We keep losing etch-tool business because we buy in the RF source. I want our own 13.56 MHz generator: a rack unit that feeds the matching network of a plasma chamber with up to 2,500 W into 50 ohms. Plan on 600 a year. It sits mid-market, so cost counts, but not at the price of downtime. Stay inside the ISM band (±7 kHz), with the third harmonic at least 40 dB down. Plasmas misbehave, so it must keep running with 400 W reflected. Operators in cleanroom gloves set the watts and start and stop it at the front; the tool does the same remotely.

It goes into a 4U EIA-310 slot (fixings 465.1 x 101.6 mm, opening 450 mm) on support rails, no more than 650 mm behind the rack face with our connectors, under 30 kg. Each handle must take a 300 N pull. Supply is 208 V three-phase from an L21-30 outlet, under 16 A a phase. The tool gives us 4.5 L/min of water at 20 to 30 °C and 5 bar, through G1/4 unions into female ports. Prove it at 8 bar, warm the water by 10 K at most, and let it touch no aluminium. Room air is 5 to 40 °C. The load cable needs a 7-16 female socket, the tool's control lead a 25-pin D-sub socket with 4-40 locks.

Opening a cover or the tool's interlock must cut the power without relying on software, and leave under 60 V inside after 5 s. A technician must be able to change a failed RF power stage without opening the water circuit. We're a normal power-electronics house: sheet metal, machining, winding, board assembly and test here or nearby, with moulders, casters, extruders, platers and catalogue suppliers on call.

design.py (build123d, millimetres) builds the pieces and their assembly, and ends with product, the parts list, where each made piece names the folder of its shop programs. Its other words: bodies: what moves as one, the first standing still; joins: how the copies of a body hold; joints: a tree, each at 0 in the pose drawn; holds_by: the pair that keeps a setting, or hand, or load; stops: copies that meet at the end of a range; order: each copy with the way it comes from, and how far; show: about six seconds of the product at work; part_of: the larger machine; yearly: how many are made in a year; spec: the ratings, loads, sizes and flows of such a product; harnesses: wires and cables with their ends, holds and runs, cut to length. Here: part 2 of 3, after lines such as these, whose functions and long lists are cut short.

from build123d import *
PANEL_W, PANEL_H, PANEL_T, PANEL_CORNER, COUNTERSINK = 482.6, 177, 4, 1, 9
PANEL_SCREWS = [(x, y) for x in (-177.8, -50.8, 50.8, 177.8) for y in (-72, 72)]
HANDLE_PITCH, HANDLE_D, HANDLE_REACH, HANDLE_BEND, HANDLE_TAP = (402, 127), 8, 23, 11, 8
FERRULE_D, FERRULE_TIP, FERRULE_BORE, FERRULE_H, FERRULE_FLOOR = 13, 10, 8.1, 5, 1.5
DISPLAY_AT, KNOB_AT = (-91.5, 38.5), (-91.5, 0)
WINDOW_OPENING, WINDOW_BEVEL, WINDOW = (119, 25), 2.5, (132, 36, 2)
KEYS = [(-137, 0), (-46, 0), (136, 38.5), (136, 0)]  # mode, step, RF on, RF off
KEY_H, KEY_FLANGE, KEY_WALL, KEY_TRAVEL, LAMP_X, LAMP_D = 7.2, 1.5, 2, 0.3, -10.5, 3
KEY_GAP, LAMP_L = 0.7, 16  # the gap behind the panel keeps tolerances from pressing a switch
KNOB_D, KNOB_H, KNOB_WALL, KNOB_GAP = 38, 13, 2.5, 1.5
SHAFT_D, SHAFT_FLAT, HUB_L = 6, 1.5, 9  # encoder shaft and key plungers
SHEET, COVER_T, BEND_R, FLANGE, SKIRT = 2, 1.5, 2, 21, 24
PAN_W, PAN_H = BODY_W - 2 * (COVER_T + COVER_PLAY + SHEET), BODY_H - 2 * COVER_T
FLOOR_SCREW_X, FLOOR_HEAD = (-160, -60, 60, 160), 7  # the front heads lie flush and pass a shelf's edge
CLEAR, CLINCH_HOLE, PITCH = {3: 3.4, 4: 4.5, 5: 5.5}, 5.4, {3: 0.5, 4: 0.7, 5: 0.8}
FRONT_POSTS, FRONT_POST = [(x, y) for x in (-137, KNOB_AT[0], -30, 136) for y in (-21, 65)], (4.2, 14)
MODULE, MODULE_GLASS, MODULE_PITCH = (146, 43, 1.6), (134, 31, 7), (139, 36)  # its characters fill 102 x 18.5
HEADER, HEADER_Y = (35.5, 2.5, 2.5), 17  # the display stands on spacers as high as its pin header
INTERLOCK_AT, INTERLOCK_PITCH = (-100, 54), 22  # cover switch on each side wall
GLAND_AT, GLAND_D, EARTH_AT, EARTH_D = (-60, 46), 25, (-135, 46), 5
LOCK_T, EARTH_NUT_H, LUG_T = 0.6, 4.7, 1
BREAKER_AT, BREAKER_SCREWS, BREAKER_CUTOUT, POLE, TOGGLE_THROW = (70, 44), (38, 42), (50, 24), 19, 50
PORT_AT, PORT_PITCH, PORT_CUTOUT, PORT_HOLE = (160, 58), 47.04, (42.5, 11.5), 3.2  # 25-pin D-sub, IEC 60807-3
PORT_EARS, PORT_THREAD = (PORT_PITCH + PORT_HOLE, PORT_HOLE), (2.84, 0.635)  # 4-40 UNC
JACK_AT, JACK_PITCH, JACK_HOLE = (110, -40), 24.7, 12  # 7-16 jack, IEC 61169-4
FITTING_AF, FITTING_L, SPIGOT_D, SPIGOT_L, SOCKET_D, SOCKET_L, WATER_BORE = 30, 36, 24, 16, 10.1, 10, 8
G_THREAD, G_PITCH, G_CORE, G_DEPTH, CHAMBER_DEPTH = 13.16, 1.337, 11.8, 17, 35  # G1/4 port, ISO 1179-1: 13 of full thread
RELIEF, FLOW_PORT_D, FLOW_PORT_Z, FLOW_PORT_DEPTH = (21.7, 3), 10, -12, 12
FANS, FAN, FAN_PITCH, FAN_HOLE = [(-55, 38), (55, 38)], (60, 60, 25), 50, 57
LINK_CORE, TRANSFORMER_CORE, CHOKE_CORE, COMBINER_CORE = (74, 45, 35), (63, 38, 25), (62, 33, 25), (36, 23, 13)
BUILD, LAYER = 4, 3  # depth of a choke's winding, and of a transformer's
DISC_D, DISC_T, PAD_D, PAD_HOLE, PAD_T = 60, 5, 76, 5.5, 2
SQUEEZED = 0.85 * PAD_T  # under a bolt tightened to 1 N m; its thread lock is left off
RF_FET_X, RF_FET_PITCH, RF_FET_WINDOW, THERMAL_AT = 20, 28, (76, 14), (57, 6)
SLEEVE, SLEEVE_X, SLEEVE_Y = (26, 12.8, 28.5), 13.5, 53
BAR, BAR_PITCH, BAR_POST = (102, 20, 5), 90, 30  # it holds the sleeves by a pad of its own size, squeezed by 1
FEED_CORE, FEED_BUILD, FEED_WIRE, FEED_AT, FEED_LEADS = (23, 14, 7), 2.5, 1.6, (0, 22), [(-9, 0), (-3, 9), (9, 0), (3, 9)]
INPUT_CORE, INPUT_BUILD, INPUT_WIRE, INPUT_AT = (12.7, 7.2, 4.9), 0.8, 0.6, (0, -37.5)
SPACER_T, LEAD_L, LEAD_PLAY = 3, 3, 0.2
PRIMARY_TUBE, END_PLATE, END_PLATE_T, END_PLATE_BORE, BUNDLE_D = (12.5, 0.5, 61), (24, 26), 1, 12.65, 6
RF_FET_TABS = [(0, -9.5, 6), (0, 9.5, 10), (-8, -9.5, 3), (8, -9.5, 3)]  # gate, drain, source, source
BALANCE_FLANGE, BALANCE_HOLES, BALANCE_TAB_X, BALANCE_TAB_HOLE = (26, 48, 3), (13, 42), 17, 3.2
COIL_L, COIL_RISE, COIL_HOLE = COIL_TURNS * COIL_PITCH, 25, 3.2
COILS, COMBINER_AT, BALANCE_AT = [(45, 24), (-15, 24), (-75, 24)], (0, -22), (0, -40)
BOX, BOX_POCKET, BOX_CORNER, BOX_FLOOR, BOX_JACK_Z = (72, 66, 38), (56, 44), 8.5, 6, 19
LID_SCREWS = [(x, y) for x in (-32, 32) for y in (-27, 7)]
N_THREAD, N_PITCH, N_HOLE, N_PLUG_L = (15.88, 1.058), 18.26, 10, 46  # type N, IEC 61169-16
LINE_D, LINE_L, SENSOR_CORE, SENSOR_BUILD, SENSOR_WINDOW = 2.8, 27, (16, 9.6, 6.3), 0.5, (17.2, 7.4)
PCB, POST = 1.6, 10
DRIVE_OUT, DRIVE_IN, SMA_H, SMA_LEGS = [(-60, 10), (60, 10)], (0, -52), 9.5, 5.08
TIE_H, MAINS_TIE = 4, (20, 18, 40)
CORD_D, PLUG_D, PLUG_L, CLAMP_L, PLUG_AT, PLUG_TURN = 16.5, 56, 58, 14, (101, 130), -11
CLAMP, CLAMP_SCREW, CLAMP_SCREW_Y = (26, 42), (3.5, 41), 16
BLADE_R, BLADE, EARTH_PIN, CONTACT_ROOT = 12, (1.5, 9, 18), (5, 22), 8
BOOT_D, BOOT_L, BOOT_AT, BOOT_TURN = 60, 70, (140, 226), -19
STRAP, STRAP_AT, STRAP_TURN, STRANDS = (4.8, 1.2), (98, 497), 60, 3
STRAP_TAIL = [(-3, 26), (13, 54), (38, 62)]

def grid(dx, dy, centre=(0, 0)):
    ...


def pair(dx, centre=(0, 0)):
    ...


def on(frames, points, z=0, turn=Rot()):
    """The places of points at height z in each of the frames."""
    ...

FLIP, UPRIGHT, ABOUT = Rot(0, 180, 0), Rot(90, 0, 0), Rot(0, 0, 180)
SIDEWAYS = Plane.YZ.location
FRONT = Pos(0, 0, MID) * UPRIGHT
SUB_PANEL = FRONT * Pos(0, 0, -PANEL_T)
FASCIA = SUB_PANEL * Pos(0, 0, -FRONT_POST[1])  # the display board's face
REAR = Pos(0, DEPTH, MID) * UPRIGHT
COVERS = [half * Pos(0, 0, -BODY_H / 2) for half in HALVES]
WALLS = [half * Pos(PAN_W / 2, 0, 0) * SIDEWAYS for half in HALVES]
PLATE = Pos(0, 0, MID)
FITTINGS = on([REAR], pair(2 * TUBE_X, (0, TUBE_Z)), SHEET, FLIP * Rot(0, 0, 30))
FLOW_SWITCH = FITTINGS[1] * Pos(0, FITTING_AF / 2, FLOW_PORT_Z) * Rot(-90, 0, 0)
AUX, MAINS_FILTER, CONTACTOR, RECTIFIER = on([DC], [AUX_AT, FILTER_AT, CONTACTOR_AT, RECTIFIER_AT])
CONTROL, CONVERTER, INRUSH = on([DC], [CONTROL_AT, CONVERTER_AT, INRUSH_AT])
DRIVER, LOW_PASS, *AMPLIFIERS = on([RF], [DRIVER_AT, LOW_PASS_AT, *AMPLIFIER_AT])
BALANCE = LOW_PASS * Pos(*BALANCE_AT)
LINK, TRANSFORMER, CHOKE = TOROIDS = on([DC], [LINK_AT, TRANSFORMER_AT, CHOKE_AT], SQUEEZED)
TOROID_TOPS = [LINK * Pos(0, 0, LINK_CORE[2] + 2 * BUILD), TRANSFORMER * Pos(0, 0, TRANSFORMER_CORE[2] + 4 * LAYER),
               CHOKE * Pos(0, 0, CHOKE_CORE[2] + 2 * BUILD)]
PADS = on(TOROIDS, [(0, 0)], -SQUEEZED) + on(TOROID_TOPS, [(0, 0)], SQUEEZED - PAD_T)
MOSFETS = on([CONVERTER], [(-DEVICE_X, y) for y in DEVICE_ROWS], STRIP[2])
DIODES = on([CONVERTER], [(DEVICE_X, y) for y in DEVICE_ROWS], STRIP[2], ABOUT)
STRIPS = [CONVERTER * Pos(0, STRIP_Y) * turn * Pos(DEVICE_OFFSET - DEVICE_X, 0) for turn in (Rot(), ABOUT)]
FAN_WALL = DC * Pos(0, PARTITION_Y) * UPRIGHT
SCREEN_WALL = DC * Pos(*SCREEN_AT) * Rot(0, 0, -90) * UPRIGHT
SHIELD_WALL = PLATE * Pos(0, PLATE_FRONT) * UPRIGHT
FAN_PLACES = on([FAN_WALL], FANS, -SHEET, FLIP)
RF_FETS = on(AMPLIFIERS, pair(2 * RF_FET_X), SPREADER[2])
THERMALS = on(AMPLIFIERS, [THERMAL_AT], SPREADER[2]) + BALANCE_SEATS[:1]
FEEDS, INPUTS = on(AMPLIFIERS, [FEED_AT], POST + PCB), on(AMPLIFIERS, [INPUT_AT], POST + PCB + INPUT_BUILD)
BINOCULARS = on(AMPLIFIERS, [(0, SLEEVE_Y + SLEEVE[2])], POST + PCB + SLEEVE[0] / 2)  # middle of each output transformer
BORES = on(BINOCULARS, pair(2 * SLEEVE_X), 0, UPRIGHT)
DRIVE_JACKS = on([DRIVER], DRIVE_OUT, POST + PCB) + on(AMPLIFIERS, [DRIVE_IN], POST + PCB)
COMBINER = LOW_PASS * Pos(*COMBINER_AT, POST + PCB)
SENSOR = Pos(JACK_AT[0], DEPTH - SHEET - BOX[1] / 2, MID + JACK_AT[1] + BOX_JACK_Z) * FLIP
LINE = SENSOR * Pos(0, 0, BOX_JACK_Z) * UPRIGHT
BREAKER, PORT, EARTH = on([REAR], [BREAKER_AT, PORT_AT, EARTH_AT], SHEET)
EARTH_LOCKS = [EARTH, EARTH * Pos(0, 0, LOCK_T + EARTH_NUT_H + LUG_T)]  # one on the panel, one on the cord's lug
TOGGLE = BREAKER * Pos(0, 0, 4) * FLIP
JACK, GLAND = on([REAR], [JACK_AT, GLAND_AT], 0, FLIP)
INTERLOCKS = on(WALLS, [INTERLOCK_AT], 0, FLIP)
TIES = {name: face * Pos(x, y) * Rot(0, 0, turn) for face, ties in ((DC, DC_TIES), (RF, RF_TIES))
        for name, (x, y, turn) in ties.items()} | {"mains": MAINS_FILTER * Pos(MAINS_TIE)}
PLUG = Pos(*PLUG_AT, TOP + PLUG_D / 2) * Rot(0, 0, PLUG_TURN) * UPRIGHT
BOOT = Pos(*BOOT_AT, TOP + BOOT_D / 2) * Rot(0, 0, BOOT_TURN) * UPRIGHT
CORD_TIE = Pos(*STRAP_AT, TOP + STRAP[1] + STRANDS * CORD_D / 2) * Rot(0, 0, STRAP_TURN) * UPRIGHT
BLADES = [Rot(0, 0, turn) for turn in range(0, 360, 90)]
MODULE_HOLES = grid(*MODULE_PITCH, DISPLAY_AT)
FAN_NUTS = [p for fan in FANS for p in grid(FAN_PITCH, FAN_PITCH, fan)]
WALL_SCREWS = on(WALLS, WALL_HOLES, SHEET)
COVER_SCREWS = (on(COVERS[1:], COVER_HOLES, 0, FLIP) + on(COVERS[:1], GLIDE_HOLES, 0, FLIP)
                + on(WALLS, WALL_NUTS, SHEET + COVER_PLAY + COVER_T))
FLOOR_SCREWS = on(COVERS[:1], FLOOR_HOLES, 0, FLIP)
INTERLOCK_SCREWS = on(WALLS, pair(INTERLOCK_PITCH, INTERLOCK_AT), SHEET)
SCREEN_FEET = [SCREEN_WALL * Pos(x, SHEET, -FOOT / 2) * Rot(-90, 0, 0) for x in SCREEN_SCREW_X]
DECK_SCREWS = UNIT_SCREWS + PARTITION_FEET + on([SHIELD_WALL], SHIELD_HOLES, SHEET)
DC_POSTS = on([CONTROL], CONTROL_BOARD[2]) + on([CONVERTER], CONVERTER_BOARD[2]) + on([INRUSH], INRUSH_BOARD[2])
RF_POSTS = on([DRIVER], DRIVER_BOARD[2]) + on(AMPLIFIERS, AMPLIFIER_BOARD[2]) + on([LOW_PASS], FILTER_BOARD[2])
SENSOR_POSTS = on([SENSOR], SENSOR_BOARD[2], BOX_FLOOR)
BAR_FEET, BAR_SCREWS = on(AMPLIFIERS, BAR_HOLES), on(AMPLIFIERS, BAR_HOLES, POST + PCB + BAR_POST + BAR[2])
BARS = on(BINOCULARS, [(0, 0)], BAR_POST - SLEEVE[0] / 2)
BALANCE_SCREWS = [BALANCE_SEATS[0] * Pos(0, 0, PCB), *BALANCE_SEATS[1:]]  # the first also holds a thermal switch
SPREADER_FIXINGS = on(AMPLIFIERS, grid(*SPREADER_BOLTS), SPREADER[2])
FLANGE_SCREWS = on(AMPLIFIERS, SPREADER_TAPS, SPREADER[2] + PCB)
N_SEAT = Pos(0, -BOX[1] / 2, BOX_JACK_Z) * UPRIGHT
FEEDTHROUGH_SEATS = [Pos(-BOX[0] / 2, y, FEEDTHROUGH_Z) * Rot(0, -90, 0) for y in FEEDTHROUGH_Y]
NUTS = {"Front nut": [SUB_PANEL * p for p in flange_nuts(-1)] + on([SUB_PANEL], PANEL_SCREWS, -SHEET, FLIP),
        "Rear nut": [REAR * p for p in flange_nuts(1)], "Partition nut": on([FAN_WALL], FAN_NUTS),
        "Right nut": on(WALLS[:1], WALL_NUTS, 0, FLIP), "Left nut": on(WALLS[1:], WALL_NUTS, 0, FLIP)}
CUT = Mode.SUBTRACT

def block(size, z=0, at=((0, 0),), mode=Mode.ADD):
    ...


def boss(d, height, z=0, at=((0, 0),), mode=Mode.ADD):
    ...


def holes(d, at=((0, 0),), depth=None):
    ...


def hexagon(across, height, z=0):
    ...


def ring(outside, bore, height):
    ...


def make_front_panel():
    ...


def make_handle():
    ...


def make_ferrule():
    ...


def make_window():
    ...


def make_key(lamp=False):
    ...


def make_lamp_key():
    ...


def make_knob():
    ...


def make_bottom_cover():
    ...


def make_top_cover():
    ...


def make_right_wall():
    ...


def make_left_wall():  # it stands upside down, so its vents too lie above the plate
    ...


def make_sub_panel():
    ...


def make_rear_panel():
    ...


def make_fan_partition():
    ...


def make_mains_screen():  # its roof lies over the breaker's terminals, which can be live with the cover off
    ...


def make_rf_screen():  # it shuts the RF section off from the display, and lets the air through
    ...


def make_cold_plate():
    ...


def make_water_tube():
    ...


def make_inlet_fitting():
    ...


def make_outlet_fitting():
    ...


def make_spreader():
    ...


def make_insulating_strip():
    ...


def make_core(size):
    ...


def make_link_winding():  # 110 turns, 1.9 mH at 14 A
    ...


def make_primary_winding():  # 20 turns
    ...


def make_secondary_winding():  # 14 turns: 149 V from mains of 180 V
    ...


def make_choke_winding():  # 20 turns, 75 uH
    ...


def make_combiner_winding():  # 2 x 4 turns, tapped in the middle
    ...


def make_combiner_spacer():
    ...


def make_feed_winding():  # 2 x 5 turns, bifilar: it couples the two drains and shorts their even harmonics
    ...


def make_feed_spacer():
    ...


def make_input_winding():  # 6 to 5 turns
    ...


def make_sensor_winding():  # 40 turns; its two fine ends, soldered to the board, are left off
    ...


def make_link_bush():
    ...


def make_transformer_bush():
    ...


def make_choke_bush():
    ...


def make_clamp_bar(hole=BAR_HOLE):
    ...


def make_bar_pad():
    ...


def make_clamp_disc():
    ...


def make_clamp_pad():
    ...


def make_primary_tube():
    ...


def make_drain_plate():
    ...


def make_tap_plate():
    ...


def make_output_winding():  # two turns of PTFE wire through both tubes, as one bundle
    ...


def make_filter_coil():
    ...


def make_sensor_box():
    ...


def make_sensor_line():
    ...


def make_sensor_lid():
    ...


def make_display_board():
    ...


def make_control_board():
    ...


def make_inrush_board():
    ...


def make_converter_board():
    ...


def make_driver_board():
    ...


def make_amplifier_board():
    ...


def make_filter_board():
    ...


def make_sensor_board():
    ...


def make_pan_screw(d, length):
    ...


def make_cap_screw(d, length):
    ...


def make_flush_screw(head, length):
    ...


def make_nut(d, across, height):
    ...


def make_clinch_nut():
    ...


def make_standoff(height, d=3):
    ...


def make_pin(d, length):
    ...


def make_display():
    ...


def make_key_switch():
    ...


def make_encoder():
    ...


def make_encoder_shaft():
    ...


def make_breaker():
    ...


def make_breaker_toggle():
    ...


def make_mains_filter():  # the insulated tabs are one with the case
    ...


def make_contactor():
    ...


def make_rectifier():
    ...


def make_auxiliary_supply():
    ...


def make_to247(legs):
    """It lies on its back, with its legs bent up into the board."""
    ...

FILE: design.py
def make_rf_transistor():
    with BuildPart() as part:
        block((35, 12, PCB))
        block((21, 12, 3.5), PCB)
        for x, y, width in RF_FET_TABS:
            block((width, 7, 0.2), PCB, [(x, y)])
        holes(CLEAR[3], pair(RF_FET_PITCH))
    return part.part


def make_balance_resistor():
    """It lies under the filter board, with its tabs bent up into it. With one amplifier dead it takes 645 W."""
    width, _, t = BALANCE_FLANGE
    with BuildPart() as part:
        block(BALANCE_FLANGE)
        block((width, width, t), t)
        block((2 * BALANCE_TAB_X, 3, 0.3), 5)
        block((0.3, 3, 8), 5, pair(2 * BALANCE_TAB_X))
        holes(CLEAR[3], grid(*BALANCE_HOLES))
    return part.part


def make_thermal_switch():
    with BuildPart() as part:
        block((10, 19, PCB), 0, [(0, -6)])
        block((10, 11, 4.5), 0, [(0, -10)])
        holes(3.6)
    return part.part


def make_cover_switch():
    reach = PAN_H / 2 - INTERLOCK_AT[1]
    with BuildPart() as part:
        block((30, 24, 14), 0, [(0, 7)])
        boss(6, reach, 7, [Rot(-90, 0, 0)])
        holes(3, pair(INTERLOCK_PITCH), 8)
    return part.part


def make_flow_switch():  # paddle and face seal are one with the body
    with BuildPart() as part:
        boss(14, 3)
        add(hexagon(14, 6, 3))
        boss(12, 16)
        boss(FLOW_PORT_D, 6, -6)
        boss(3, 11, -11)
        block((6, 0.5, 7), -17)
    return part.part


def make_tie_mount():
    with BuildPart() as part:
        block((10, 10, TIE_H))
        block((4, 10, 1.6), TIE_H - 2.6, mode=CUT)
    return part.part


def make_fan():  # it blows toward the rear; the rotor is one with the frame
    with BuildPart() as part:
        with BuildSketch():
            RectangleRounded(*FAN[:2], 4)
            Circle(FAN_HOLE / 2, mode=CUT)
            Circle(13)
        extrude(amount=FAN[2])
        block((FAN[0] - 1, 3, 3), 0, [Rot(), Rot(0, 0, 90)])
        with Locations((0, 0, 14)), PolarLocations(19, 7):
            Box(16, 16, 1, rotation=(50, 0, 0))
        holes(CLEAR[4], grid(FAN_PITCH, FAN_PITCH))
    return part.part


def make_output_jack():  # 7-16 female, M29 x 1.5, IEC 61169-4
    with BuildPart() as part:
        block((32, 32, 4))
        boss(27, 10)
        boss(29, 12, 10)
        boss(22.7, 10, 12, mode=CUT)
        boss(18, 9.4, 12)  # outer contact, up to the reference plane; the plug's sleeve passes over it
        boss(16, 9.4, 12, mode=CUT)
        boss(7, 7.5, 12)
        boss(5, 10, 12, mode=CUT)
        boss(JACK_HOLE - 0.2, 12, -12)
        boss(LINE_D, 21, -21)
        holes(CLEAR[3], grid(JACK_PITCH, JACK_PITCH))
    return part.part


def make_sensor_jack():  # N female, 5/8-24, IEC 61169-16
    with BuildPart() as part:
        block((25.4, 25.4, 2))
        boss(14, 8)
        boss(N_THREAD[0], 10, 8)
        boss(8.1, 9.2, 8.8, mode=CUT)
        boss(3, 5.2, 8.8)
        boss(N_HOLE - 0.2, 11, -11)
        boss(LINE_D, 19, -19)
        holes(CLEAR[3], grid(N_PITCH, N_PITCH))
    return part.part


def make_sensor_plug():  # its contacts are left off
    with BuildPart() as part:
        boss(19, 17, 9)
        boss(13, 10, 26)
        boss(7, N_PLUG_L - 36, 36)
        boss(N_THREAD[0], 11, 9, mode=CUT)
    return part.part


def make_feedthrough():
    with BuildPart() as part:
        add(hexagon(5, 4))
        boss(4, 7, -7)
        boss(0.8, 23, -15)
    return part.part


def make_drive_jack():  # SMA, IEC 61169-15
    with BuildPart() as part:
        block((7, 7, 1.6))
        boss(6.2, SMA_H)
        holes(4.6, [(0, 0, SMA_H)], 1.9)
    return part.part


def make_user_port():
    with BuildPart() as part:
        block((53, 12.5, 4))
        block((38, 9, 10))
        with BuildSketch() as shell:
            Trapezoid(38.4, 8, 80)
            fillet(shell.vertices(), 2)
        extrude(amount=-6)
        boss(1, 5, -6, [((k - 12) * 2.77 / 2, (-1.42, 1.42)[k % 2]) for k in range(25)], CUT)
        holes(PORT_THREAD[0], pair(PORT_PITCH))
    return part.part


def make_gland():
    with BuildPart() as part:
        boss(30, 26)
        fillet(part.edges().sort_by(Axis.Z)[-1], 5)
        add(hexagon(33, 5))
        add(hexagon(33, 10, 9))
        boss(GLAND_D, 10, -10)
        holes(CORD_D)
    return part.part


# Bought cord ends

def make_plug_blade():  # without the locking hook
    t, width, length = BLADE
    with BuildPart() as part:
        with BuildSketch(Plane.XY.offset(-CONTACT_ROOT)):
            Circle(BLADE_R + t)
            Circle(BLADE_R, mode=CUT)
            Rectangle(PLUG_D, width, align=(Align.MIN, Align.CENTER), mode=Mode.INTERSECT)
        extrude(amount=CONTACT_ROOT + length)
        block((6, width, 4), -CONTACT_ROOT, [(BLADE_R, 0)])
    return part.part


def make_plug_pin():
    with BuildPart() as part:
        boss(EARTH_PIN[0], CONTACT_ROOT + EARTH_PIN[1], -CONTACT_ROOT)
        boss(EARTH_PIN[0] + 3, 4, -CONTACT_ROOT)
    return part.part


def make_plug():  # NEMA L21-30P: four blades round an earth pin; the neutral blade is unused
    with BuildPart() as part:
        boss(PLUG_D, PLUG_L - 4, -PLUG_L)
        fillet(part.edges().sort_by(Axis.Z)[0], 6)
        boss(PLUG_D - 4, 4, -4)
        fillet(part.edges().sort_by(Axis.Z)[-1], 1.5)
        for panel in range(0, 360, 60):  # ribbed grip panels
            with Locations((0, 0, -PLUG_L / 2)), PolarLocations(PLUG_D / 2, 5, panel + 42, 40):
                Box(1.4, 2, 38, mode=CUT)
        add([make_plug_pin(), *[p * make_plug_blade() for p in BLADES]], mode=CUT)
        screws = [Rot(0, 0, turn) * Pos(21, 0) for turn in (50, 230)]
        boss(7.5, 3, -3, screws, CUT)
        boss(6, 2, -3, screws)
        block((6, 1, 1), -2, screws, CUT)
        block((*CLAMP, CLAMP_L), -PLUG_L - CLAMP_L)  # cord clamp with its two screws
        with Locations(*[Pos(CLAMP[0] / 2, s * CLAMP_SCREW_Y, 5 - PLUG_L - CLAMP_L) * SIDEWAYS for s in (-1, 1)]):
            boss(*CLAMP_SCREW, -CLAMP_SCREW[1])
            boss(6.5, 2)
    return part.part


def make_boot():
    r, neck = BOOT_D / 2, CORD_D / 2
    with BuildPart() as part:
        with BuildSketch(Plane.XZ) as section:
            Polygon((r - 4, 0), (r - 3, -42), (neck, -58), (neck, -BOOT_L), (neck + 3, -BOOT_L), (neck + 3, -60), (r, -44),
                    (r, -12), (r - 2, 0), align=None)
            fillet(section.vertices().filter_by_position(Axis.Y, -45, -35), 12)
        revolve()
    return part.part


def make_cord_tie():
    width, t = STRAP
    with BuildPart() as part:
        with BuildSketch():
            SlotOverall(STRANDS * CORD_D + 2 * t, CORD_D + 2 * t, rotation=90)
            with Locations((0, STRANDS * CORD_D / 2 + 3)):
                Rectangle(7, 6)
            SlotOverall(STRANDS * CORD_D, CORD_D, rotation=90, mode=CUT)
        extrude(amount=width / 2, both=True)
    return part.part


def make_plug_tie():
    width, t = STRAP
    with BuildPart() as part:
        with BuildSketch():
            with BuildLine():
                ThreePointArc(*STRAP_TAIL)
            trace(line_width=t)
            RectangleRounded(CLAMP[0] + 2 * t, CLAMP[1] + 2 * t, t)
            with Locations((STRAP_TAIL[0][0], CLAMP[1] / 2 + 3)):
                Rectangle(7, 6)
            Rectangle(*CLAMP, mode=CUT)
        extrude(amount=width, dir=(0, 0, -1))
    return part.part


if __name__ == "__main__":
    screw, clinch_nut, standoff = make_pan_screw(4, 8), make_clinch_nut(), make_standoff(POST)
    small_screw, cap_screw, device_screw = make_pan_screw(3, 8), make_cap_screw(3, 8), make_cap_screw(3, 12)
    long_screw, fan_screw, handle_screw = make_cap_screw(4, 16), make_pan_screw(4, 30), make_cap_screw(4, 12)
    key, lamp_key, handle, ferrule = make_key(), make_lamp_key(), make_handle(), make_ferrule()
    coil, fan, panel_screw = make_filter_coil(), make_fan(), make_flush_screw(COUNTERSINK, 10)
    key_places = on([SUB_PANEL], KEYS, -KEY_FLANGE - KEY_GAP)
    raised, screwed = Pos(0, 0, POST), Pos(0, 0, POST + PCB)
    assembly = Compound(children=[
        PLATE * make_cold_plate(),  # Cold plate-1
        PLATE * make_water_tube(),  # Water tube-1
        FITTINGS[0] * make_inlet_fitting(),  # Inlet fitting-1
        FITTINGS[1] * make_outlet_fitting(),  # Outlet fitting-1
        *[p * Pos(0, 0, SHEET) * make_nut(SPIGOT_D, 36, 12) for p in FITTINGS],  # Fitting nut
        FLOW_SWITCH * make_flow_switch(),  # Flow switch-1

        FRONT * make_front_panel(),  # Front panel-1
        *[p * panel_screw for p in on([FRONT], PANEL_SCREWS)],  # Panel screw
        *[p * handle for p in on([FRONT], pair(HANDLE_PITCH[0]), FERRULE_FLOOR)],  # Handle
        *[p * ferrule for p in on([FRONT], grid(*HANDLE_PITCH))],  # Ferrule
        *[p * handle_screw for p in on([SUB_PANEL], grid(*HANDLE_PITCH), 0, FLIP)],  # Handle screw
        SUB_PANEL * Pos(*DISPLAY_AT, -WINDOW[2]) * make_window(),  # Window-1
        FRONT * Pos(*KNOB_AT, KNOB_GAP) * make_knob(),  # Knob-1
        *[p * key for p in key_places[:2]],  # Blue key
        key_places[2] * lamp_key,  # Green key-1
        key_places[3] * lamp_key,  # Red key-1
        *[p * Pos(LAMP_X, 0, KEY_H - LAMP_L) * make_pin(LAMP_D, LAMP_L) for p in key_places[2:]],  # Light pipe
        FASCIA * Pos(0, 0, -PCB) * make_display_board(),  # Display board-1
        FASCIA * Pos(*DISPLAY_AT, HEADER[2]) * make_display(),  # Display-1
        *[p * ring(4, 2.2, HEADER[2]) for p in on([FASCIA], MODULE_HOLES)],  # Module spacer
        *[p * make_cap_screw(2, 8) for p in on([FASCIA], MODULE_HOLES, -PCB, FLIP)],  # Module screw
        *[p * make_nut(2, 4, 1.6) for p in on([FASCIA], MODULE_HOLES, HEADER[2] + MODULE[2])],  # Module nut
        *[p * make_key_switch() for p in on([FASCIA], KEYS)],  # Key switch
        *[p * make_pin(SHAFT_D, 15 - KEY_TRAVEL) for p in on([FASCIA], KEYS, 2 + KEY_TRAVEL)],  # Key plunger
        FASCIA * Pos(*KNOB_AT) * make_encoder(),  # Encoder-1
        FASCIA * Pos(*KNOB_AT) * make_encoder_shaft(),  # Encoder shaft-1
        *[p * ring(FRONT_POST[0], 3, FRONT_POST[1]) for p in on([SUB_PANEL], FRONT_POSTS, 0, FLIP)],  # Display post
        *[p * small_screw for p in on([FASCIA], FRONT_POSTS, -PCB, FLIP)],  # Display screw

        SUB_PANEL * make_sub_panel(),  # Sub panel-1
        REAR * make_rear_panel(),  # Rear panel-1
        WALLS[0] * make_right_wall(),  # Right wall-1
        WALLS[1] * make_left_wall(),  # Left wall-1
        COVERS[0] * make_bottom_cover(),  # Bottom cover-1
        COVERS[1] * make_top_cover(),  # Top cover-1
        *[p * clinch_nut for p in NUTS["Front nut"]],  # Front nut
        *[p * clinch_nut for p in NUTS["Rear nut"]],  # Rear nut
        *[p * clinch_nut for p in NUTS["Right nut"]],  # Right nut
        *[p * clinch_nut for p in NUTS["Left nut"]],  # Left nut
        *[p * clinch_nut for p in NUTS["Partition nut"]],  # Partition nut
        *[p * screw for p in WALL_SCREWS],  # Wall screw
        *[p * screw for p in COVER_SCREWS],  # Cover screw
        *[p * make_flush_screw(FLOOR_HEAD, 8) for p in FLOOR_SCREWS],  # Floor screw
        *[p * make_cover_switch() for p in INTERLOCKS],  # Cover switch
        *[p * small_screw for p in INTERLOCK_SCREWS],  # Interlock screw
        FAN_WALL * make_fan_partition(),  # Fan partition-1
        SCREEN_WALL * make_mains_screen(),  # Mains screen-1
        *[p * screw for p in SCREEN_FEET],  # Screen screw
        SHIELD_WALL * make_rf_screen(),  # RF screen-1
        *[p * fan for p in FAN_PLACES],  # Fan
        *[p * fan_screw for p in on(FAN_PLACES, grid(FAN_PITCH, FAN_PITCH), FAN[2])],  # Fan screw
        *[p * screw for p in DECK_SCREWS],  # Deck screw
        *[p * make_tie_mount() for p in TIES.values()],  # Tie mount

        BREAKER * make_breaker(),  # Breaker-1
        TOGGLE * Rot(-TOGGLE_THROW / 2, 0, 0) * make_breaker_toggle(),  # Breaker toggle-1
        *[p * small_screw for p in on([BREAKER], grid(*BREAKER_SCREWS), -SHEET, FLIP)],  # Breaker screw
        PORT * make_user_port(),  # User port-1
        *[p * make_standoff(4.5, PORT_THREAD[0]) for p in on([PORT], pair(PORT_PITCH), -SHEET, FLIP)],  # Port screw
        EARTH * Pos(0, 0, -SHEET) * make_pin(EARTH_D, 16),  # Earth stud-1
        *[p * ring(10, 5.3, LOCK_T) for p in EARTH_LOCKS],  # Earth washer
        *[p * Pos(0, 0, LOCK_T) * make_nut(EARTH_D, 8, EARTH_NUT_H) for p in EARTH_LOCKS],  # Earth nut
        GLAND * make_gland(),  # Gland-1
        REAR * Pos(*GLAND_AT, SHEET) * make_nut(GLAND_D, 32, 6),  # Gland nut-1
        PLUG * make_plug(),  # Plug-1
        *[PLUG * p * make_plug_blade() for p in BLADES],  # Plug blade
        PLUG * make_plug_pin(),  # Plug pin-1
        PLUG * Pos(0, 0, -PLUG_L) * make_plug_tie(),  # Plug tie-1
        BOOT * make_boot(),  # Boot-1
        CORD_TIE * make_cord_tie(),  # Cord tie-1

        AUX * make_auxiliary_supply(),  # Auxiliary supply-1
        MAINS_FILTER * make_mains_filter(),  # Mains filter-1
        CONTACTOR * make_contactor(),  # Contactor-1
        RECTIFIER * make_rectifier(),  # Rectifier-1
        RECTIFIER * Pos(0, 0, 10) * long_screw,  # Rectifier screw-1
        LINK * Pos(0, 0, BUILD) * make_core(LINK_CORE),  # Link core-1
        LINK * Pos(0, 0, BUILD) * make_link_winding(),  # Link winding-1
        TRANSFORMER * Pos(0, 0, 2 * LAYER) * make_core(TRANSFORMER_CORE),  # Transformer core-1
        TRANSFORMER * Pos(0, 0, 2 * LAYER) * make_primary_winding(),  # Primary winding-1
        TRANSFORMER * Pos(0, 0, 2 * LAYER) * make_secondary_winding(),  # Secondary winding-1
        CHOKE * Pos(0, 0, BUILD) * make_core(CHOKE_CORE),  # Choke core-1
        CHOKE * Pos(0, 0, BUILD) * make_choke_winding(),  # Choke winding-1
        *[p * make_clamp_pad() for p in PADS],  # Clamp pad
        LINK * Pos(0, 0, PAD_T - SQUEEZED) * make_link_bush(),  # Link bush-1
        TRANSFORMER * Pos(0, 0, PAD_T - SQUEEZED) * make_transformer_bush(),  # Transformer bush-1
        CHOKE * Pos(0, 0, PAD_T - SQUEEZED) * make_choke_bush(),  # Choke bush-1
        *[p * Pos(0, 0, SQUEEZED) * make_clamp_disc() for p in TOROID_TOPS],  # Clamp disc
        TOROID_TOPS[0] * Pos(0, 0, SQUEEZED + DISC_T) * make_cap_screw(5, 60),  # Link bolt-1
        TOROID_TOPS[1] * Pos(0, 0, SQUEEZED + DISC_T) * make_cap_screw(5, 55),  # Transformer bolt-1
        TOROID_TOPS[2] * Pos(0, 0, SQUEEZED + DISC_T) * make_cap_screw(5, 50),  # Choke bolt-1
        *[p * make_insulating_strip() for p in STRIPS],  # Insulating strip
        *[p * make_to247((-1, 0, 1)) for p in MOSFETS],  # Bridge transistor
        *[p * make_to247((-1, 1)) for p in DIODES],  # Output diode
        *[p * Pos(0, 0, 5) * device_screw for p in MOSFETS + DIODES],  # Device screw
        CONVERTER * raised * make_converter_board(),  # Converter board-1
        CONTROL * raised * make_control_board(),  # Control board-1
        INRUSH * raised * make_inrush_board(),  # Inrush board-1
        *[p * standoff for p in DC_POSTS],  # Upper standoff
        *[p * screwed * small_screw for p in DC_POSTS],  # Upper screw

        DRIVER * raised * make_driver_board(),  # Driver board-1
        *[p * make_spreader() for p in AMPLIFIERS],  # Spreader
        *[p * long_screw for p in SPREADER_FIXINGS],  # Spreader screw
        *[p * raised * make_amplifier_board() for p in AMPLIFIERS],  # Amplifier board
        *[p * make_drive_jack() for p in DRIVE_JACKS],  # Drive jack
        *[p * make_rf_transistor() for p in RF_FETS],  # RF transistor
        *[p * make_thermal_switch() for p in THERMALS],  # Thermal switch
        BALANCE * make_balance_resistor(),  # Balance resistor-1
        *[p * make_cap_screw(3, 10) for p in BALANCE_SCREWS],  # Balance screw
        *[p * cap_screw for p in FLANGE_SCREWS],  # Flange screw
        *[p * Pos(0, 0, z) * ring(*SLEEVE) for p in BORES for z in (-SLEEVE[2], 0)],  # Ferrite sleeve
        *[p * Pos(0, 0, -PRIMARY_TUBE[2] / 2) * make_primary_tube() for p in BORES],  # Primary tube
        *[p * Pos(0, 0, SLEEVE[2]) * make_drain_plate() for p in BORES],  # Drain plate
        *[p * UPRIGHT * Pos(0, 0, -SLEEVE[2] - END_PLATE_T) * make_tap_plate() for p in BINOCULARS],  # Tap plate
        *[p * make_output_winding() for p in BINOCULARS],  # Output winding
        *[p * screwed * make_standoff(BAR_POST) for p in BAR_FEET],  # Bar post
        *[p * Pos(0, 0, -BAR[2]) * make_bar_pad() for p in BARS],  # Bar pad
        *[p * make_clamp_bar() for p in BARS],  # Clamp bar
        *[p * device_screw for p in BAR_SCREWS],  # Bar screw
        *[p * make_feed_spacer() for p in FEEDS],  # Feed spacer
        *[p * Pos(0, 0, SPACER_T + FEED_BUILD) * make_core(FEED_CORE) for p in FEEDS],  # Feed core
        *[p * Pos(0, 0, SPACER_T + FEED_BUILD) * make_feed_winding() for p in FEEDS],  # Feed winding
        *[p * make_core(INPUT_CORE) for p in INPUTS],  # Input core
        *[p * make_input_winding() for p in INPUTS],  # Input winding
        LOW_PASS * raised * make_filter_board(),  # Filter board-1
        COMBINER * make_combiner_spacer(),  # Combiner spacer-1
        COMBINER * Pos(0, 0, SPACER_T + LAYER) * make_core(COMBINER_CORE),  # Combiner core-1
        COMBINER * Pos(0, 0, SPACER_T + LAYER) * make_combiner_winding(),  # Combiner winding-1
        *[p * coil for p in on([LOW_PASS], COILS, POST + COIL_RISE, SIDEWAYS)],  # Filter coil
        *[p * standoff for p in RF_POSTS + BAR_FEET],  # Lower standoff
        *[p * screwed * small_screw for p in RF_POSTS],  # Lower screw
        SENSOR * make_sensor_box(),  # Sensor box-1
        SENSOR * Pos(0, 0, BOX_FLOOR) * raised * make_sensor_board(),  # Sensor board-1
        LINE * Pos(0, 0, -SENSOR_CORE[2] / 2) * make_core(SENSOR_CORE),  # Sensor core-1
        LINE * Pos(0, 0, -SENSOR_CORE[2] / 2) * make_sensor_winding(),  # Sensor winding-1
        LINE * Pos(0, 0, -LINE_L / 2) * make_sensor_line(),  # Sensor line-1
        *[SENSOR * p * make_feedthrough() for p in FEEDTHROUGH_SEATS],  # Feedthrough
        SENSOR * N_SEAT * make_sensor_jack(),  # Sensor jack-1
        *[p * cap_screw for p in on([SENSOR * N_SEAT], grid(N_PITCH, N_PITCH), 2)],  # Sensor jack screw
        SENSOR * N_SEAT * make_sensor_plug(),  # Sensor plug-1
        *[p * standoff for p in SENSOR_POSTS],  # Sensor standoff
        *[p * screwed * small_screw for p in SENSOR_POSTS],  # Sensor screw
        SENSOR * Pos(0, 0, BOX[2]) * make_sensor_lid(),  # Sensor lid-1
        *[p * small_screw for p in on([SENSOR], LID_SCREWS, BOX[2] + SHEET)],  # Lid screw
        JACK * make_output_jack(),  # Output jack-1
        *[p * device_screw for p in on([JACK], grid(JACK_PITCH, JACK_PITCH), 4)],  # Jack screw
    ])


# The product

UP, DOWN, AHEAD, BEHIND, LEFT, RIGHT = [0, 0, 1], [0, 0, -1], [0, -1, 0], [0, 1, 0], [-1, 0, 0], [1, 0, 0]
KEY_COPIES = {"mode": "Blue key-1", "step": "Blue key-2", "on": "Green key-1", "off": "Red key-1"}
NUT_SHEETS = {"Front nut": "Sub panel-1", "Rear nut": "Rear panel-1", "Right nut": "Right wall-1", "Left nut": "Left wall-1",
              "Partition nut": "Fan partition-1"}
GOLD, GREY = "#c2b48c aluminium", "#8b949e paint"  # gold: yellow chromate


def point(frame, x=0, y=0, z=0):
    return [round(v, 2) for v in (frame * Pos(x, y, z)).position]


def way(frame, direction=UP):
    return [round(v, 3) + 0 for v in (frame * Pos(*direction)).position - frame.position]


def copies(name, last, first=1):
    return [f"{name}-{k}" for k in range(first, last + 1)]


def made(material, finish, *names, **more):
    return {name: {"folder": name.lower().replace(" ", "_"), "material": material, "finish": finish, **more} for name in names}


def bought(what, *names, **more):
    return {name: {"bought": what, **more} for name in names}


def unit(what, material, finish, grams, *names, **more):
    return bought(what, *names, material=material, finish=finish, grams=grams, **more)


def threads(male, d, pitch, start, end, at=((0, 0),)):
    return [{"male": male, "d": d, "pitch": pitch, "from": [x, y, start], "to": [x, y, end]} for x, y in at]


def put(side, *names, travel=100):
    return {"put": list(names), "from": side, "travel": travel}


def fasten(name, places):
    """One step for each way that the copies of a fastener point."""
    steps = {}
    for k, place in enumerate(places, 1):
        steps.setdefault(tuple(way(place)), []).append(f"{name}-{k}")
    return [put(list(side), *names, travel=20) for side, names in steps.items()]


def group(name, first, *steps):
    return {"group": name, "steps": [{"put": [first]}, *steps]}


def wound(name):
    return {"put": [name], "in_place": "wound"}


def output_transformer(k):
    sleeves = copies("Ferrite sleeve", 4 * k, 4 * k - 3)
    return group(f"output transformer {k}", f"Tap plate-{k}", put(AHEAD, *copies("Primary tube", 2 * k, 2 * k - 1)),
                 put(AHEAD, *sleeves[::2]), put(AHEAD, *sleeves[1::2]), put(AHEAD, *copies("Drain plate", 2 * k, 2 * k - 1)),
                 wound(f"Output winding-{k}"))


def toroid(name, k=1):
    return group(f"{name.lower()} ring {k}", f"{name} core-{k}", wound(f"{name} winding-{k}"))


FITTING_THREADS = threads(True, SPIGOT_D, 1.5, SPIGOT_L, RELIEF[1]) + threads(False, G_THREAD, G_PITCH, SPIGOT_L, SPIGOT_L - G_DEPTH)
FLOW_PORT_THREAD = {"male": False, "d": FLOW_PORT_D, "pitch": 1, "from": [0, FITTING_AF / 2, FLOW_PORT_Z],
                    "to": [0, G_CORE / 2, FLOW_PORT_Z]}

PIECES = {
    **made("aluminium 5052-H32", GREY, "Front panel"),
    **made("aluminium 5052-H32", GOLD, "Top cover", "Bottom cover", "Right wall", "Left wall", "Sub panel", "Rear panel",
           "Fan partition", "Mains screen", "RF screen"),
    **made("aluminium 5052-H32", "aluminium", "Sensor lid", "Clamp disc", "Clamp bar"),
    **made("aluminium 6061-T6", "aluminium", "Cold plate", "Sensor box"),
    **made("mild steel S235", "chrome", "Handle"),
    **made("brass C360", "chrome", "Ferrule"),
    **made("brass C360", "brass", "Inlet fitting", threads=FITTING_THREADS),
    **made("brass C360", "brass", "Outlet fitting", threads=[*FITTING_THREADS, FLOW_PORT_THREAD]),
    **made("acrylic", "#140f38 plastic", "Window"),
    **made("ABS", "#969ca3 plastic", "Knob"),
    **made("ABS", "#39446b plastic", "Blue key", folder="key"),
    **made("ABS", "#4c9478 plastic", "Green key", folder="lamp_key"),
    **made("ABS", "#d5382c plastic", "Red key", folder="lamp_key"),
    **made("copper", "copper", "Water tube", "Spreader", "Primary tube", "Drain plate", "Tap plate", "Filter coil", "Sensor line"),
    **made("copper winding", "copper", "Link winding", "Primary winding", "Secondary winding", "Choke winding",
           "Output winding", "Combiner winding", "Feed winding", "Input winding", "Sensor winding"),
    **made("silicone", "grey rubber", "Clamp pad", "Bar pad", "Insulating strip"),
    **made("PTFE", "white plastic", "Combiner spacer", "Feed spacer"),
    **made("phenolic laminate", "brown plastic", "Link bush", "Transformer bush", "Choke bush"),
    **made("FR4", "green plastic", "Display board", "Control board", "Converter board", "Driver board", "Amplifier board",
           "Filter board", "Sensor board", "Inrush board"),
    **bought("ISO10642 M4x10", "Panel screw", finish="blackened steel"),
    **bought("ISO7045 M4x8", "Cover screw", "Wall screw", "Deck screw", "Screen screw"),
    **bought("ISO7045 M4x30", "Fan screw"),
    **bought("ISO7045 M3x8", "Display screw", "Interlock screw", "Breaker screw", "Upper screw", "Lower screw", "Sensor screw",
             "Lid screw"),
    **bought("ISO4762 M2x8", "Module screw"),
    **bought("ISO4032 M2", "Module nut"),
    **bought("ISO4762 M3x8", "Flange screw", "Sensor jack screw"),
    **bought("ISO4762 M3x10", "Balance screw"),
    **bought("ISO4762 M3x12", "Device screw", "Jack screw", "Bar screw"),
    **bought("ISO4762 M4x12", "Handle screw"),
    **bought("ISO4762 M4x16", "Spreader screw", "Rectifier screw"),
    **bought("ISO4762 M5x60", "Link bolt"),
    **bought("ISO4762 M5x55", "Transformer bolt"),
    **bought("ISO4762 M5x50", "Choke bolt"),
    **bought("CLINCH M4", *NUTS),
    **bought("STANDOFF M3x14", "Display post"),
    **bought("STUD M5x16", "Earth stud"),
    **bought("ISO4032 M5", "Earth nut"),
    **bought("ISO4035 M24x1.5", "Fitting nut"),
    **unit("serrated lock washer DIN 6798 A 5.3", "spring steel", "zinc steel", 0.25, "Earth washer"),
    **unit("hexagon spacer M3 x 10, male-female", "brass", "nickel", 2, "Upper standoff", "Lower standoff", "Sensor standoff",
           threads=threads(True, 3, 0.5, 0, -6) + threads(False, 3, 0.5, POST, 3)),
    **unit("hexagon spacer M3 x 30, male-female", "brass", "nickel", 5, "Bar post",
           threads=threads(True, 3, 0.5, 0, -6) + threads(False, 3, 0.5, BAR_POST, 9)),
    **unit("round spacer 4 x 2.2 x 2.5", "PA6", "white plastic", 0.03, "Module spacer"),
    **unit("countersunk screw M4 x 8, small head of 7", "steel", "zinc steel", 0.8, "Floor screw",
           threads=threads(True, 4, 0.7, -1.5, -8)),
    **unit("D-sub screw lock 4-40 UNC", "brass", "nickel", 1, "Port screw", threads=threads(True, *PORT_THREAD, 0, -6)),
    **unit("adhesive cable tie mount 10 x 10", "PA6", "white plastic", 0.4, "Tie mount"),
    **unit("light pipe 3 x 16, smoked", "PC", "#202422 plastic", 0.1, "Light pipe"),
    **unit("fluorescent display module 2 x 20 characters, 5 V 2 W", "glass", "black plastic", 60, "Display"),
    **unit("tactile switch 12 x 12 x 17, 2.6 N, spring return", "PA6", "black plastic", 1, "Key switch", "Key plunger"),
    **unit("rotary encoder, 24 detents, 6 x 30 flatted shaft", "zinc", "zinc steel", 4, "Encoder", "Encoder shaft"),
    **unit("circuit breaker, 3 poles, 16 A 250 V", "PBT", "black plastic", 190, "Breaker",
           threads=threads(False, 3, 0.5, 0, 7, grid(*BREAKER_SCREWS))),
    **unit("circuit breaker, 3 poles, 16 A 250 V", "PBT", "white plastic", 10, "Breaker toggle"),
    **unit("mains filter, 3 phases, 20 A 250 V", "steel", "zinc steel", 450, "Mains filter"),
    **unit("contactor, 3 poles, 20 A, coil 24 V 3 W", "PA6", "grey plastic", 230, "Contactor"),
    **unit("bridge rectifier, 3 phases, 35 A 800 V", "epoxy", "black plastic", 20, "Rectifier"),
    **unit("enclosed power supply, 85 to 264 V in, 24 V 75 W out", "aluminium", "aluminium", 300, "Auxiliary supply"),
    **unit("MOSFET 600 V 40 A, TO-247", "epoxy", "black plastic", 6, "Bridge transistor"),
    **unit("SiC Schottky diode 650 V 30 A, TO-247", "epoxy", "black plastic", 6, "Output diode"),
    **unit("flanged RF MOSFET 500 V, 750 W output, Ciss 2 nF, Coss 270 pF", "copper", "white plastic", 10, "RF transistor"),
    **unit("flanged RF resistor 200 ohms, bears 800 W", "copper", "white plastic", 40, "Balance resistor"),
    **unit("thermal switch, opens at 70 C, TO-220", "PPS", "black plastic", 2, "Thermal switch"),
    **unit("plunger interlock switch 24 V 1 A", "PBT", "black plastic", 12, "Cover switch",
           threads=threads(False, 3, 0.5, 0, 8, pair(INTERLOCK_PITCH))),
    **unit("paddle flow switch M10 x 1 with seal, closes at 3.5 l/min", "brass", "brass", 25, "Flow switch",
           threads=threads(True, FLOW_PORT_D, 1, 0, -6)),
    **unit("fan 60 x 25, 24 V 2.4 W", "PBT", "black plastic", 65, "Fan"),
    **unit("iron-silicon powder ring core 74 x 45 x 35, permeability 60", "iron", "black paint", 600, "Link core"),
    **unit("powder ring core 62 x 33 x 25, permeability 60", "iron", "black paint", 300, "Choke core"),
    **unit("MnZn ferrite ring core 63 x 38 x 25", "ferrite", "dark grey paint", 240, "Transformer core"),
    **unit("NiZn ferrite ring core 36 x 23 x 13", "ferrite", "dark grey paint", 35, "Combiner core"),
    **unit("NiZn ferrite ring core 23 x 14 x 7", "ferrite", "dark grey paint", 8.5, "Feed core"),
    **unit("NiZn ferrite ring core 16 x 9.6 x 6.3", "ferrite", "dark grey paint", 3.8, "Sensor core"),
    **unit("NiZn ferrite ring core 12.7 x 7.2 x 4.9", "ferrite", "dark grey paint", 2, "Input core"),
    **unit("NiZn ferrite sleeve 26 x 12.8 x 28.5", "ferrite", "dark grey paint", 55, "Ferrite sleeve"),
    **unit("7-16 flange jack, 50 ohms", "brass", "nickel", 110, "Output jack", threads=threads(True, 29, 1.5, 22, 10),
           hosted=True),  # its nut is on the tool's load cable
    **unit("SMA board jack, 50 ohms", "brass", "brass", 2, "Drive jack"),
    **unit("N flange jack, 50 ohms", "brass", "nickel", 30, "Sensor jack", threads=threads(True, *N_THREAD, 18, 8)),
    **unit("N crimp plug for RG-142, 50 ohms", "brass", "nickel", 30, "Sensor plug", threads=threads(False, *N_THREAD, 9, 20)),
    **unit("feed-through capacitor 1 nF 100 V, M4", "brass", "nickel", 1.2, "Feedthrough", threads=threads(True, 4, 0.7, 0, -7)),
    **unit("filtered D-sub socket, 25 pins of 1 nF", "steel", "zinc steel", 14, "User port",
           threads=threads(False, *PORT_THREAD, 0, 4, pair(PORT_PITCH))),
    **unit("cable gland M25 x 1.5", "PA6", "black plastic", 25, "Gland", threads=threads(True, GLAND_D, 1.5, 0, -10)),
    **unit("gland lock nut M25 x 1.5", "PA6", "black plastic", 4, "Gland nut", threads=threads(False, GLAND_D, 1.5, 0, 6)),
    **unit("locking plug NEMA L21-30P", "PA6", "#c5cdd6 plastic", 140, "Plug"),
    **unit("locking plug NEMA L21-30P", "brass", "brass", 4.5, "Plug blade", "Plug pin"),
    **unit("cable tie 4.8 x 200", "PA6", "white plastic", 1, "Cord tie", "Plug tie"),
    **unit("weather boot for a locking plug", "rubber", "black rubber", 45, "Boot"),
}

JOINS = [
    ["Water tube-1", "Cold plate-1", "glue"],  # filled epoxy
    *[[f"{end} fitting-1", "Water tube-1", "solder"] for end in ("Inlet", "Outlet")],  # silver brazed in a jig
    ["Window-1", "Front panel-1", "glue"],  # elastic tape
    ["Knob-1", "Encoder shaft-1", "press"], ["Earth stud-1", "Rear panel-1", "press"],
    ["Light pipe-1", "Green key-1", "glue"], ["Light pipe-2", "Red key-1", "glue"],
    *[[part, "Top cover-1", "rests"] for part in ("Plug-1", "Boot-1", "Cord tie-1")], ["Plug tie-1", "Plug-1", "tie"],
    *[[key, f"Key plunger-{k}", "press"] for k, key in enumerate(KEY_COPIES.values(), 1)],
    *[[nut, NUT_SHEETS[name], "press"] for name, places in NUTS.items() for nut in copies(name, len(places))],
    *[[mount, "Cold plate-1", "glue"] for mount in copies("Tie mount", len(TIES) - 1)],
    [f"Tie mount-{len(TIES)}", "Mains filter-1", "glue"],
    *[[post, "Sub panel-1", "press"] for post in copies("Display post", len(FRONT_POSTS))],
    *[[part, "Display board-1", "solder"] for part in ["Display-1", "Encoder-1", *copies("Key switch", 4)]],
    *[[part, "Converter board-1", "solder"] for part in copies("Bridge transistor", 4) + copies("Output diode", 4)],
    *[[coil, "Filter board-1", "solder"] for coil in copies("Filter coil", 3)],
    *[[f"{name}-{k}", f"Amplifier board-{(k + 1) // 2}", "solder"] for name in ("RF transistor", "Drain plate") for k in (1, 2, 3, 4)],
    *[[part, f"Amplifier board-{k}", "solder"] for k in (1, 2) for part in (f"Tap plate-{k}", f"Drive jack-{k + 2}")],
    *[[jack, "Driver board-1", "solder"] for jack in copies("Drive jack", 2)],
    *[[f"Primary tube-{k}", plate, "solder"] for k in (1, 2, 3, 4) for plate in (f"Drain plate-{k}", f"Tap plate-{(k + 1) // 2}")],
    *[[f"Ferrite sleeve-{k}", f"Primary tube-{(k + 1) // 2}", "glue"] for k in range(1, 9)],
    *[[f"Output winding-{(k + 1) // 2}", f"Primary tube-{k}", "linked"] for k in (1, 2, 3, 4)],
    *[[f"{name} winding-1", f"{name} core-1", "glue"] for name in ("Link", "Choke", "Combiner", "Sensor")],  # varnish
    *[[f"{name} winding-{k}", f"{name} core-{k}", "glue"] for name in ("Feed", "Input") for k in (1, 2)],
    ["Primary winding-1", "Transformer core-1", "glue"], ["Secondary winding-1", "Primary winding-1", "glue"],
    *[[f"{name} winding-{k}", f"Amplifier board-{k}", "solder"] for name in ("Feed", "Input") for k in (1, 2)],
    *[[part, "Filter board-1", "solder"] for part in ("Combiner winding-1", "Balance resistor-1")],
    *[[part, "Sensor board-1", "solder"] for part in ("Output jack-1", "Sensor jack-1", "Sensor line-1", *copies("Feedthrough", 3))],
    ["Sensor winding-1", "Sensor board-1", "glue"],
]

ORDER = [
    {"put": ["Cold plate-1"]},
    group("water line", "Water tube-1", put(BEHIND, "Inlet fitting-1", "Outlet fitting-1")),
    put(DOWN, "@water line"), put(way(FLOW_SWITCH), "Flow switch-1"),
    # RF section; the grease under spreaders and flanges is left off
    put(DOWN, *copies("Spreader", 2), "Balance resistor-1"), *fasten("Spreader screw", SPREADER_FIXINGS),
    put(DOWN, "Thermal switch-3"), *fasten("Balance screw", BALANCE_SCREWS), *fasten("Lower standoff", RF_POSTS + BAR_FEET),
    output_transformer(1), output_transformer(2), *[toroid(name, k) for name in ("Feed", "Input") for k in (1, 2)],
    *[group(f"amplifier {k}", f"Amplifier board-{k}", put(DOWN, f"Drive jack-{k + 2}", f"Feed spacer-{k}"),
            put(DOWN, f"@feed ring {k}"), put(DOWN, f"@input ring {k}"), put(DOWN, f"@output transformer {k}")) for k in (1, 2)],
    group("driver", "Driver board-1", put(DOWN, *copies("Drive jack", 2))), toroid("Combiner"),
    group("filter", "Filter board-1", put(DOWN, *copies("Filter coil", 3), "Combiner spacer-1"), put(DOWN, "@combiner ring 1")),
    put(DOWN, "@amplifier 1"), put(DOWN, "@amplifier 2"), put(DOWN, "@filter"), put(DOWN, "@driver"),
    put(DOWN, *copies("RF transistor", 4), *copies("Thermal switch", 2)),
    *fasten("Flange screw", FLANGE_SCREWS), *fasten("Lower screw", RF_POSTS), *fasten("Bar post", BAR_FEET),
    put(DOWN, *copies("Bar pad", 2)), put(DOWN, *copies("Clamp bar", 2)), *fasten("Bar screw", BAR_SCREWS),
    # DC section; the power devices go in with their legs loose in the board, and are soldered once they are screwed down
    put(UP, *copies("Insulating strip", 2), *copies("Clamp pad", 3)), *fasten("Upper standoff", DC_POSTS),
    group("converter", "Converter board-1", put(DOWN, *copies("Bridge transistor", 4), *copies("Output diode", 4))),
    put(UP, "@converter"), put(UP, "Control board-1", "Inrush board-1"),
    *fasten("Upper screw", DC_POSTS), *fasten("Device screw", MOSFETS + DIODES),
    toroid("Link"), put(UP, "@link ring 1"), toroid("Choke"), put(UP, "@choke ring 1"),
    group("transformer", "Transformer core-1", wound("Primary winding-1"), wound("Secondary winding-1")), put(UP, "@transformer"),
    put(UP, "Link bush-1", "Transformer bush-1", "Choke bush-1"), put(UP, *copies("Clamp pad", 6, 4)),
    put(UP, *copies("Clamp disc", 3)), put(UP, "Link bolt-1", "Transformer bolt-1", "Choke bolt-1"),
    put(UP, "Auxiliary supply-1", "Mains filter-1", "Contactor-1", "Rectifier-1"), put(UP, "Rectifier screw-1"),
    group("fans", "Fan partition-1", *fasten("Partition nut", NUTS["Partition nut"]), put(BEHIND, *copies("Fan", 2)),
          put(BEHIND, *copies("Fan screw", len(FAN_NUTS)))),
    put(UP, "@fans"), put(AHEAD, "RF screen-1"), *fasten("Deck screw", DECK_SCREWS), *fasten("Tie mount", TIES.values()),
    # Rear panel
    toroid("Sensor"), group("bridge", "Sensor board-1", put(DOWN, "@sensor ring 1"), put(AHEAD, "Sensor line-1")),
    group("sensor", "Sensor box-1", *fasten("Sensor standoff", SENSOR_POSTS), put(DOWN, "@bridge"),
          *fasten("Sensor screw", SENSOR_POSTS), put(RIGHT, *copies("Feedthrough", 3)), put(AHEAD, "Sensor jack-1"),
          put(AHEAD, *copies("Sensor jack screw", 4))),
    group("rear", "Rear panel-1", *fasten("Rear nut", NUTS["Rear nut"]), put(BEHIND, "Earth stud-1", "Gland-1"),
          put(AHEAD, "Earth washer-1", "Gland nut-1", "User port-1"), put(AHEAD, "Earth nut-1"),
          put(AHEAD, "Breaker-1", "Breaker toggle-1"), put(AHEAD, "@sensor"), put(BEHIND, "Output jack-1"),
          put(BEHIND, *copies("Breaker screw", 4), *copies("Port screw", 2), *copies("Jack screw", 4))),
    put(BEHIND, "@rear"), put(BEHIND, *copies("Fitting nut", 2)),
    # Frame and front
    group("display", "Display board-1", put(AHEAD, *copies("Module spacer", 4)), put(AHEAD, "Display-1"),
          put(BEHIND, *copies("Module screw", 4)), put(AHEAD, *copies("Module nut", 4)), put(AHEAD, "Encoder-1", "Encoder shaft-1"),
          *[put(AHEAD, f"Key switch-{k}", f"Key plunger-{k}") for k in (1, 2, 3, 4)],
          put(AHEAD, *KEY_COPIES.values()), put(AHEAD, *copies("Light pipe", 2))),
    group("sub panel", "Sub panel-1", *fasten("Front nut", NUTS["Front nut"]), put(AHEAD, *copies("Display post", len(FRONT_POSTS))),
          put(BEHIND, "@display"), put(BEHIND, *copies("Display screw", len(FRONT_POSTS)))),
    group("right wall", "Right wall-1", *fasten("Right nut", NUTS["Right nut"]), put(LEFT, "Cover switch-1"),
          put(RIGHT, *copies("Interlock screw", 2))),
    group("left wall", "Left wall-1", *fasten("Left nut", NUTS["Left nut"]), put(RIGHT, "Cover switch-2"),
          put(LEFT, *copies("Interlock screw", 4, 3))),
    put(RIGHT, "@right wall"), put(LEFT, "@left wall"), put(AHEAD, "@sub panel"), *fasten("Wall screw", WALL_SCREWS),
    group("front", "Front panel-1", put(BEHIND, "Window-1"), put(AHEAD, *copies("Ferrule", 4)), put(AHEAD, *copies("Handle", 2)),
          put(BEHIND, *copies("Handle screw", 4))),
    put(AHEAD, "@front"), put(AHEAD, *copies("Panel screw", len(PANEL_SCREWS))), put(AHEAD, "Knob-1"),
    # Closing, after the wiring
    put(AHEAD, "Earth washer-2", travel=20), put(AHEAD, "Earth nut-2", travel=20), put(AHEAD, "Sensor plug-1", travel=12),
    put(UP, "Mains screen-1"), *fasten("Screen screw", SCREEN_FEET),
    {"put": ["Sensor lid-1"], "path": [[0, 0, -5], [0, -30, 0], [0, 0, -60]]}, put(DOWN, *copies("Lid screw", 4)),
    put(DOWN, "Bottom cover-1"), put(UP, "Top cover-1"), *fasten("Floor screw", FLOOR_SCREWS), *fasten("Cover screw", COVER_SCREWS),
    put(UP, "Cord tie-1", "Boot-1"),  # the tie is closed round the coil and the boot threaded on the cord
    put(UP, "Plug-1", "Plug pin-1", *copies("Plug blade", 4)), {"put": ["Plug tie-1"], "in_place": "tied"},
]



def socket(name, ref, copy=1, **more):
    return {"board": f"{name} board-{copy}", "ref": ref, **more}


def terminals(copy, by, out, frame, places):
    pins = [point(frame, *place) for place in places]
    return {"on": copy, "by": by, "out": out, "at": [round(sum(v) / len(v), 2) for v in zip(*pins)],
            "pins": {str(k): pin for k, pin in enumerate(pins, 1)}}


def coax(copy, by, out, frame, rise, at=(0, 0)):
    return {"on": copy, "by": by, "out": out, "at": point(frame, *at, rise)}


def leads(copy, frame, core, build, lift, turn=0):
    """The two ends of a winding, turned so far from the front of its ring."""
    frame = frame * Rot(0, 0, turn)
    return terminals(copy, "lead", way(frame, AHEAD), frame, [(x, -core[0] / 2 - build, lift + core[2] / 2) for x in (3, -3)])


def ties(*names):
    return {name: {"tie": f"Tie mount-{k}", "at": point(place, z=TIE_H + (5 if name == "mains" else 3)), "along": way(place, RIGHT)}
            for k, (name, place) in enumerate(TIES.items(), 1) if name in names}


def wires(nets, size, colours, amps, first="a", second="b", offset=0):
    return [[net, f"{first}.{k}", f"{second}.{k + offset}", f"{size} {colour}", amps]
            for k, (net, colour) in enumerate(zip(nets.split(), colours.split()), 1)]


def harness(name, a, b, via, cover=None, **more):
    """One run from end a to end b."""
    run = {"via": ["a", *via, "b"], **({"cover": cover} if cover else {})}
    return {"name": name, "after": WIRED, "ends": {"a": a, "b": b}, "holds": ties(*via), "runs": [run], **more}


def cable(kind, d, **more):
    return [{"kind": kind, "d": d, "from": "a", "to": "b", **more}]


WIRED, PHASES, PHASE_COLOURS, POWER, HEAVY, SIGNAL = "Knob-1", "L1 L2 L3", "brown black grey", "AWG14 PTFE", "AWG12 PTFE", "AWG24"
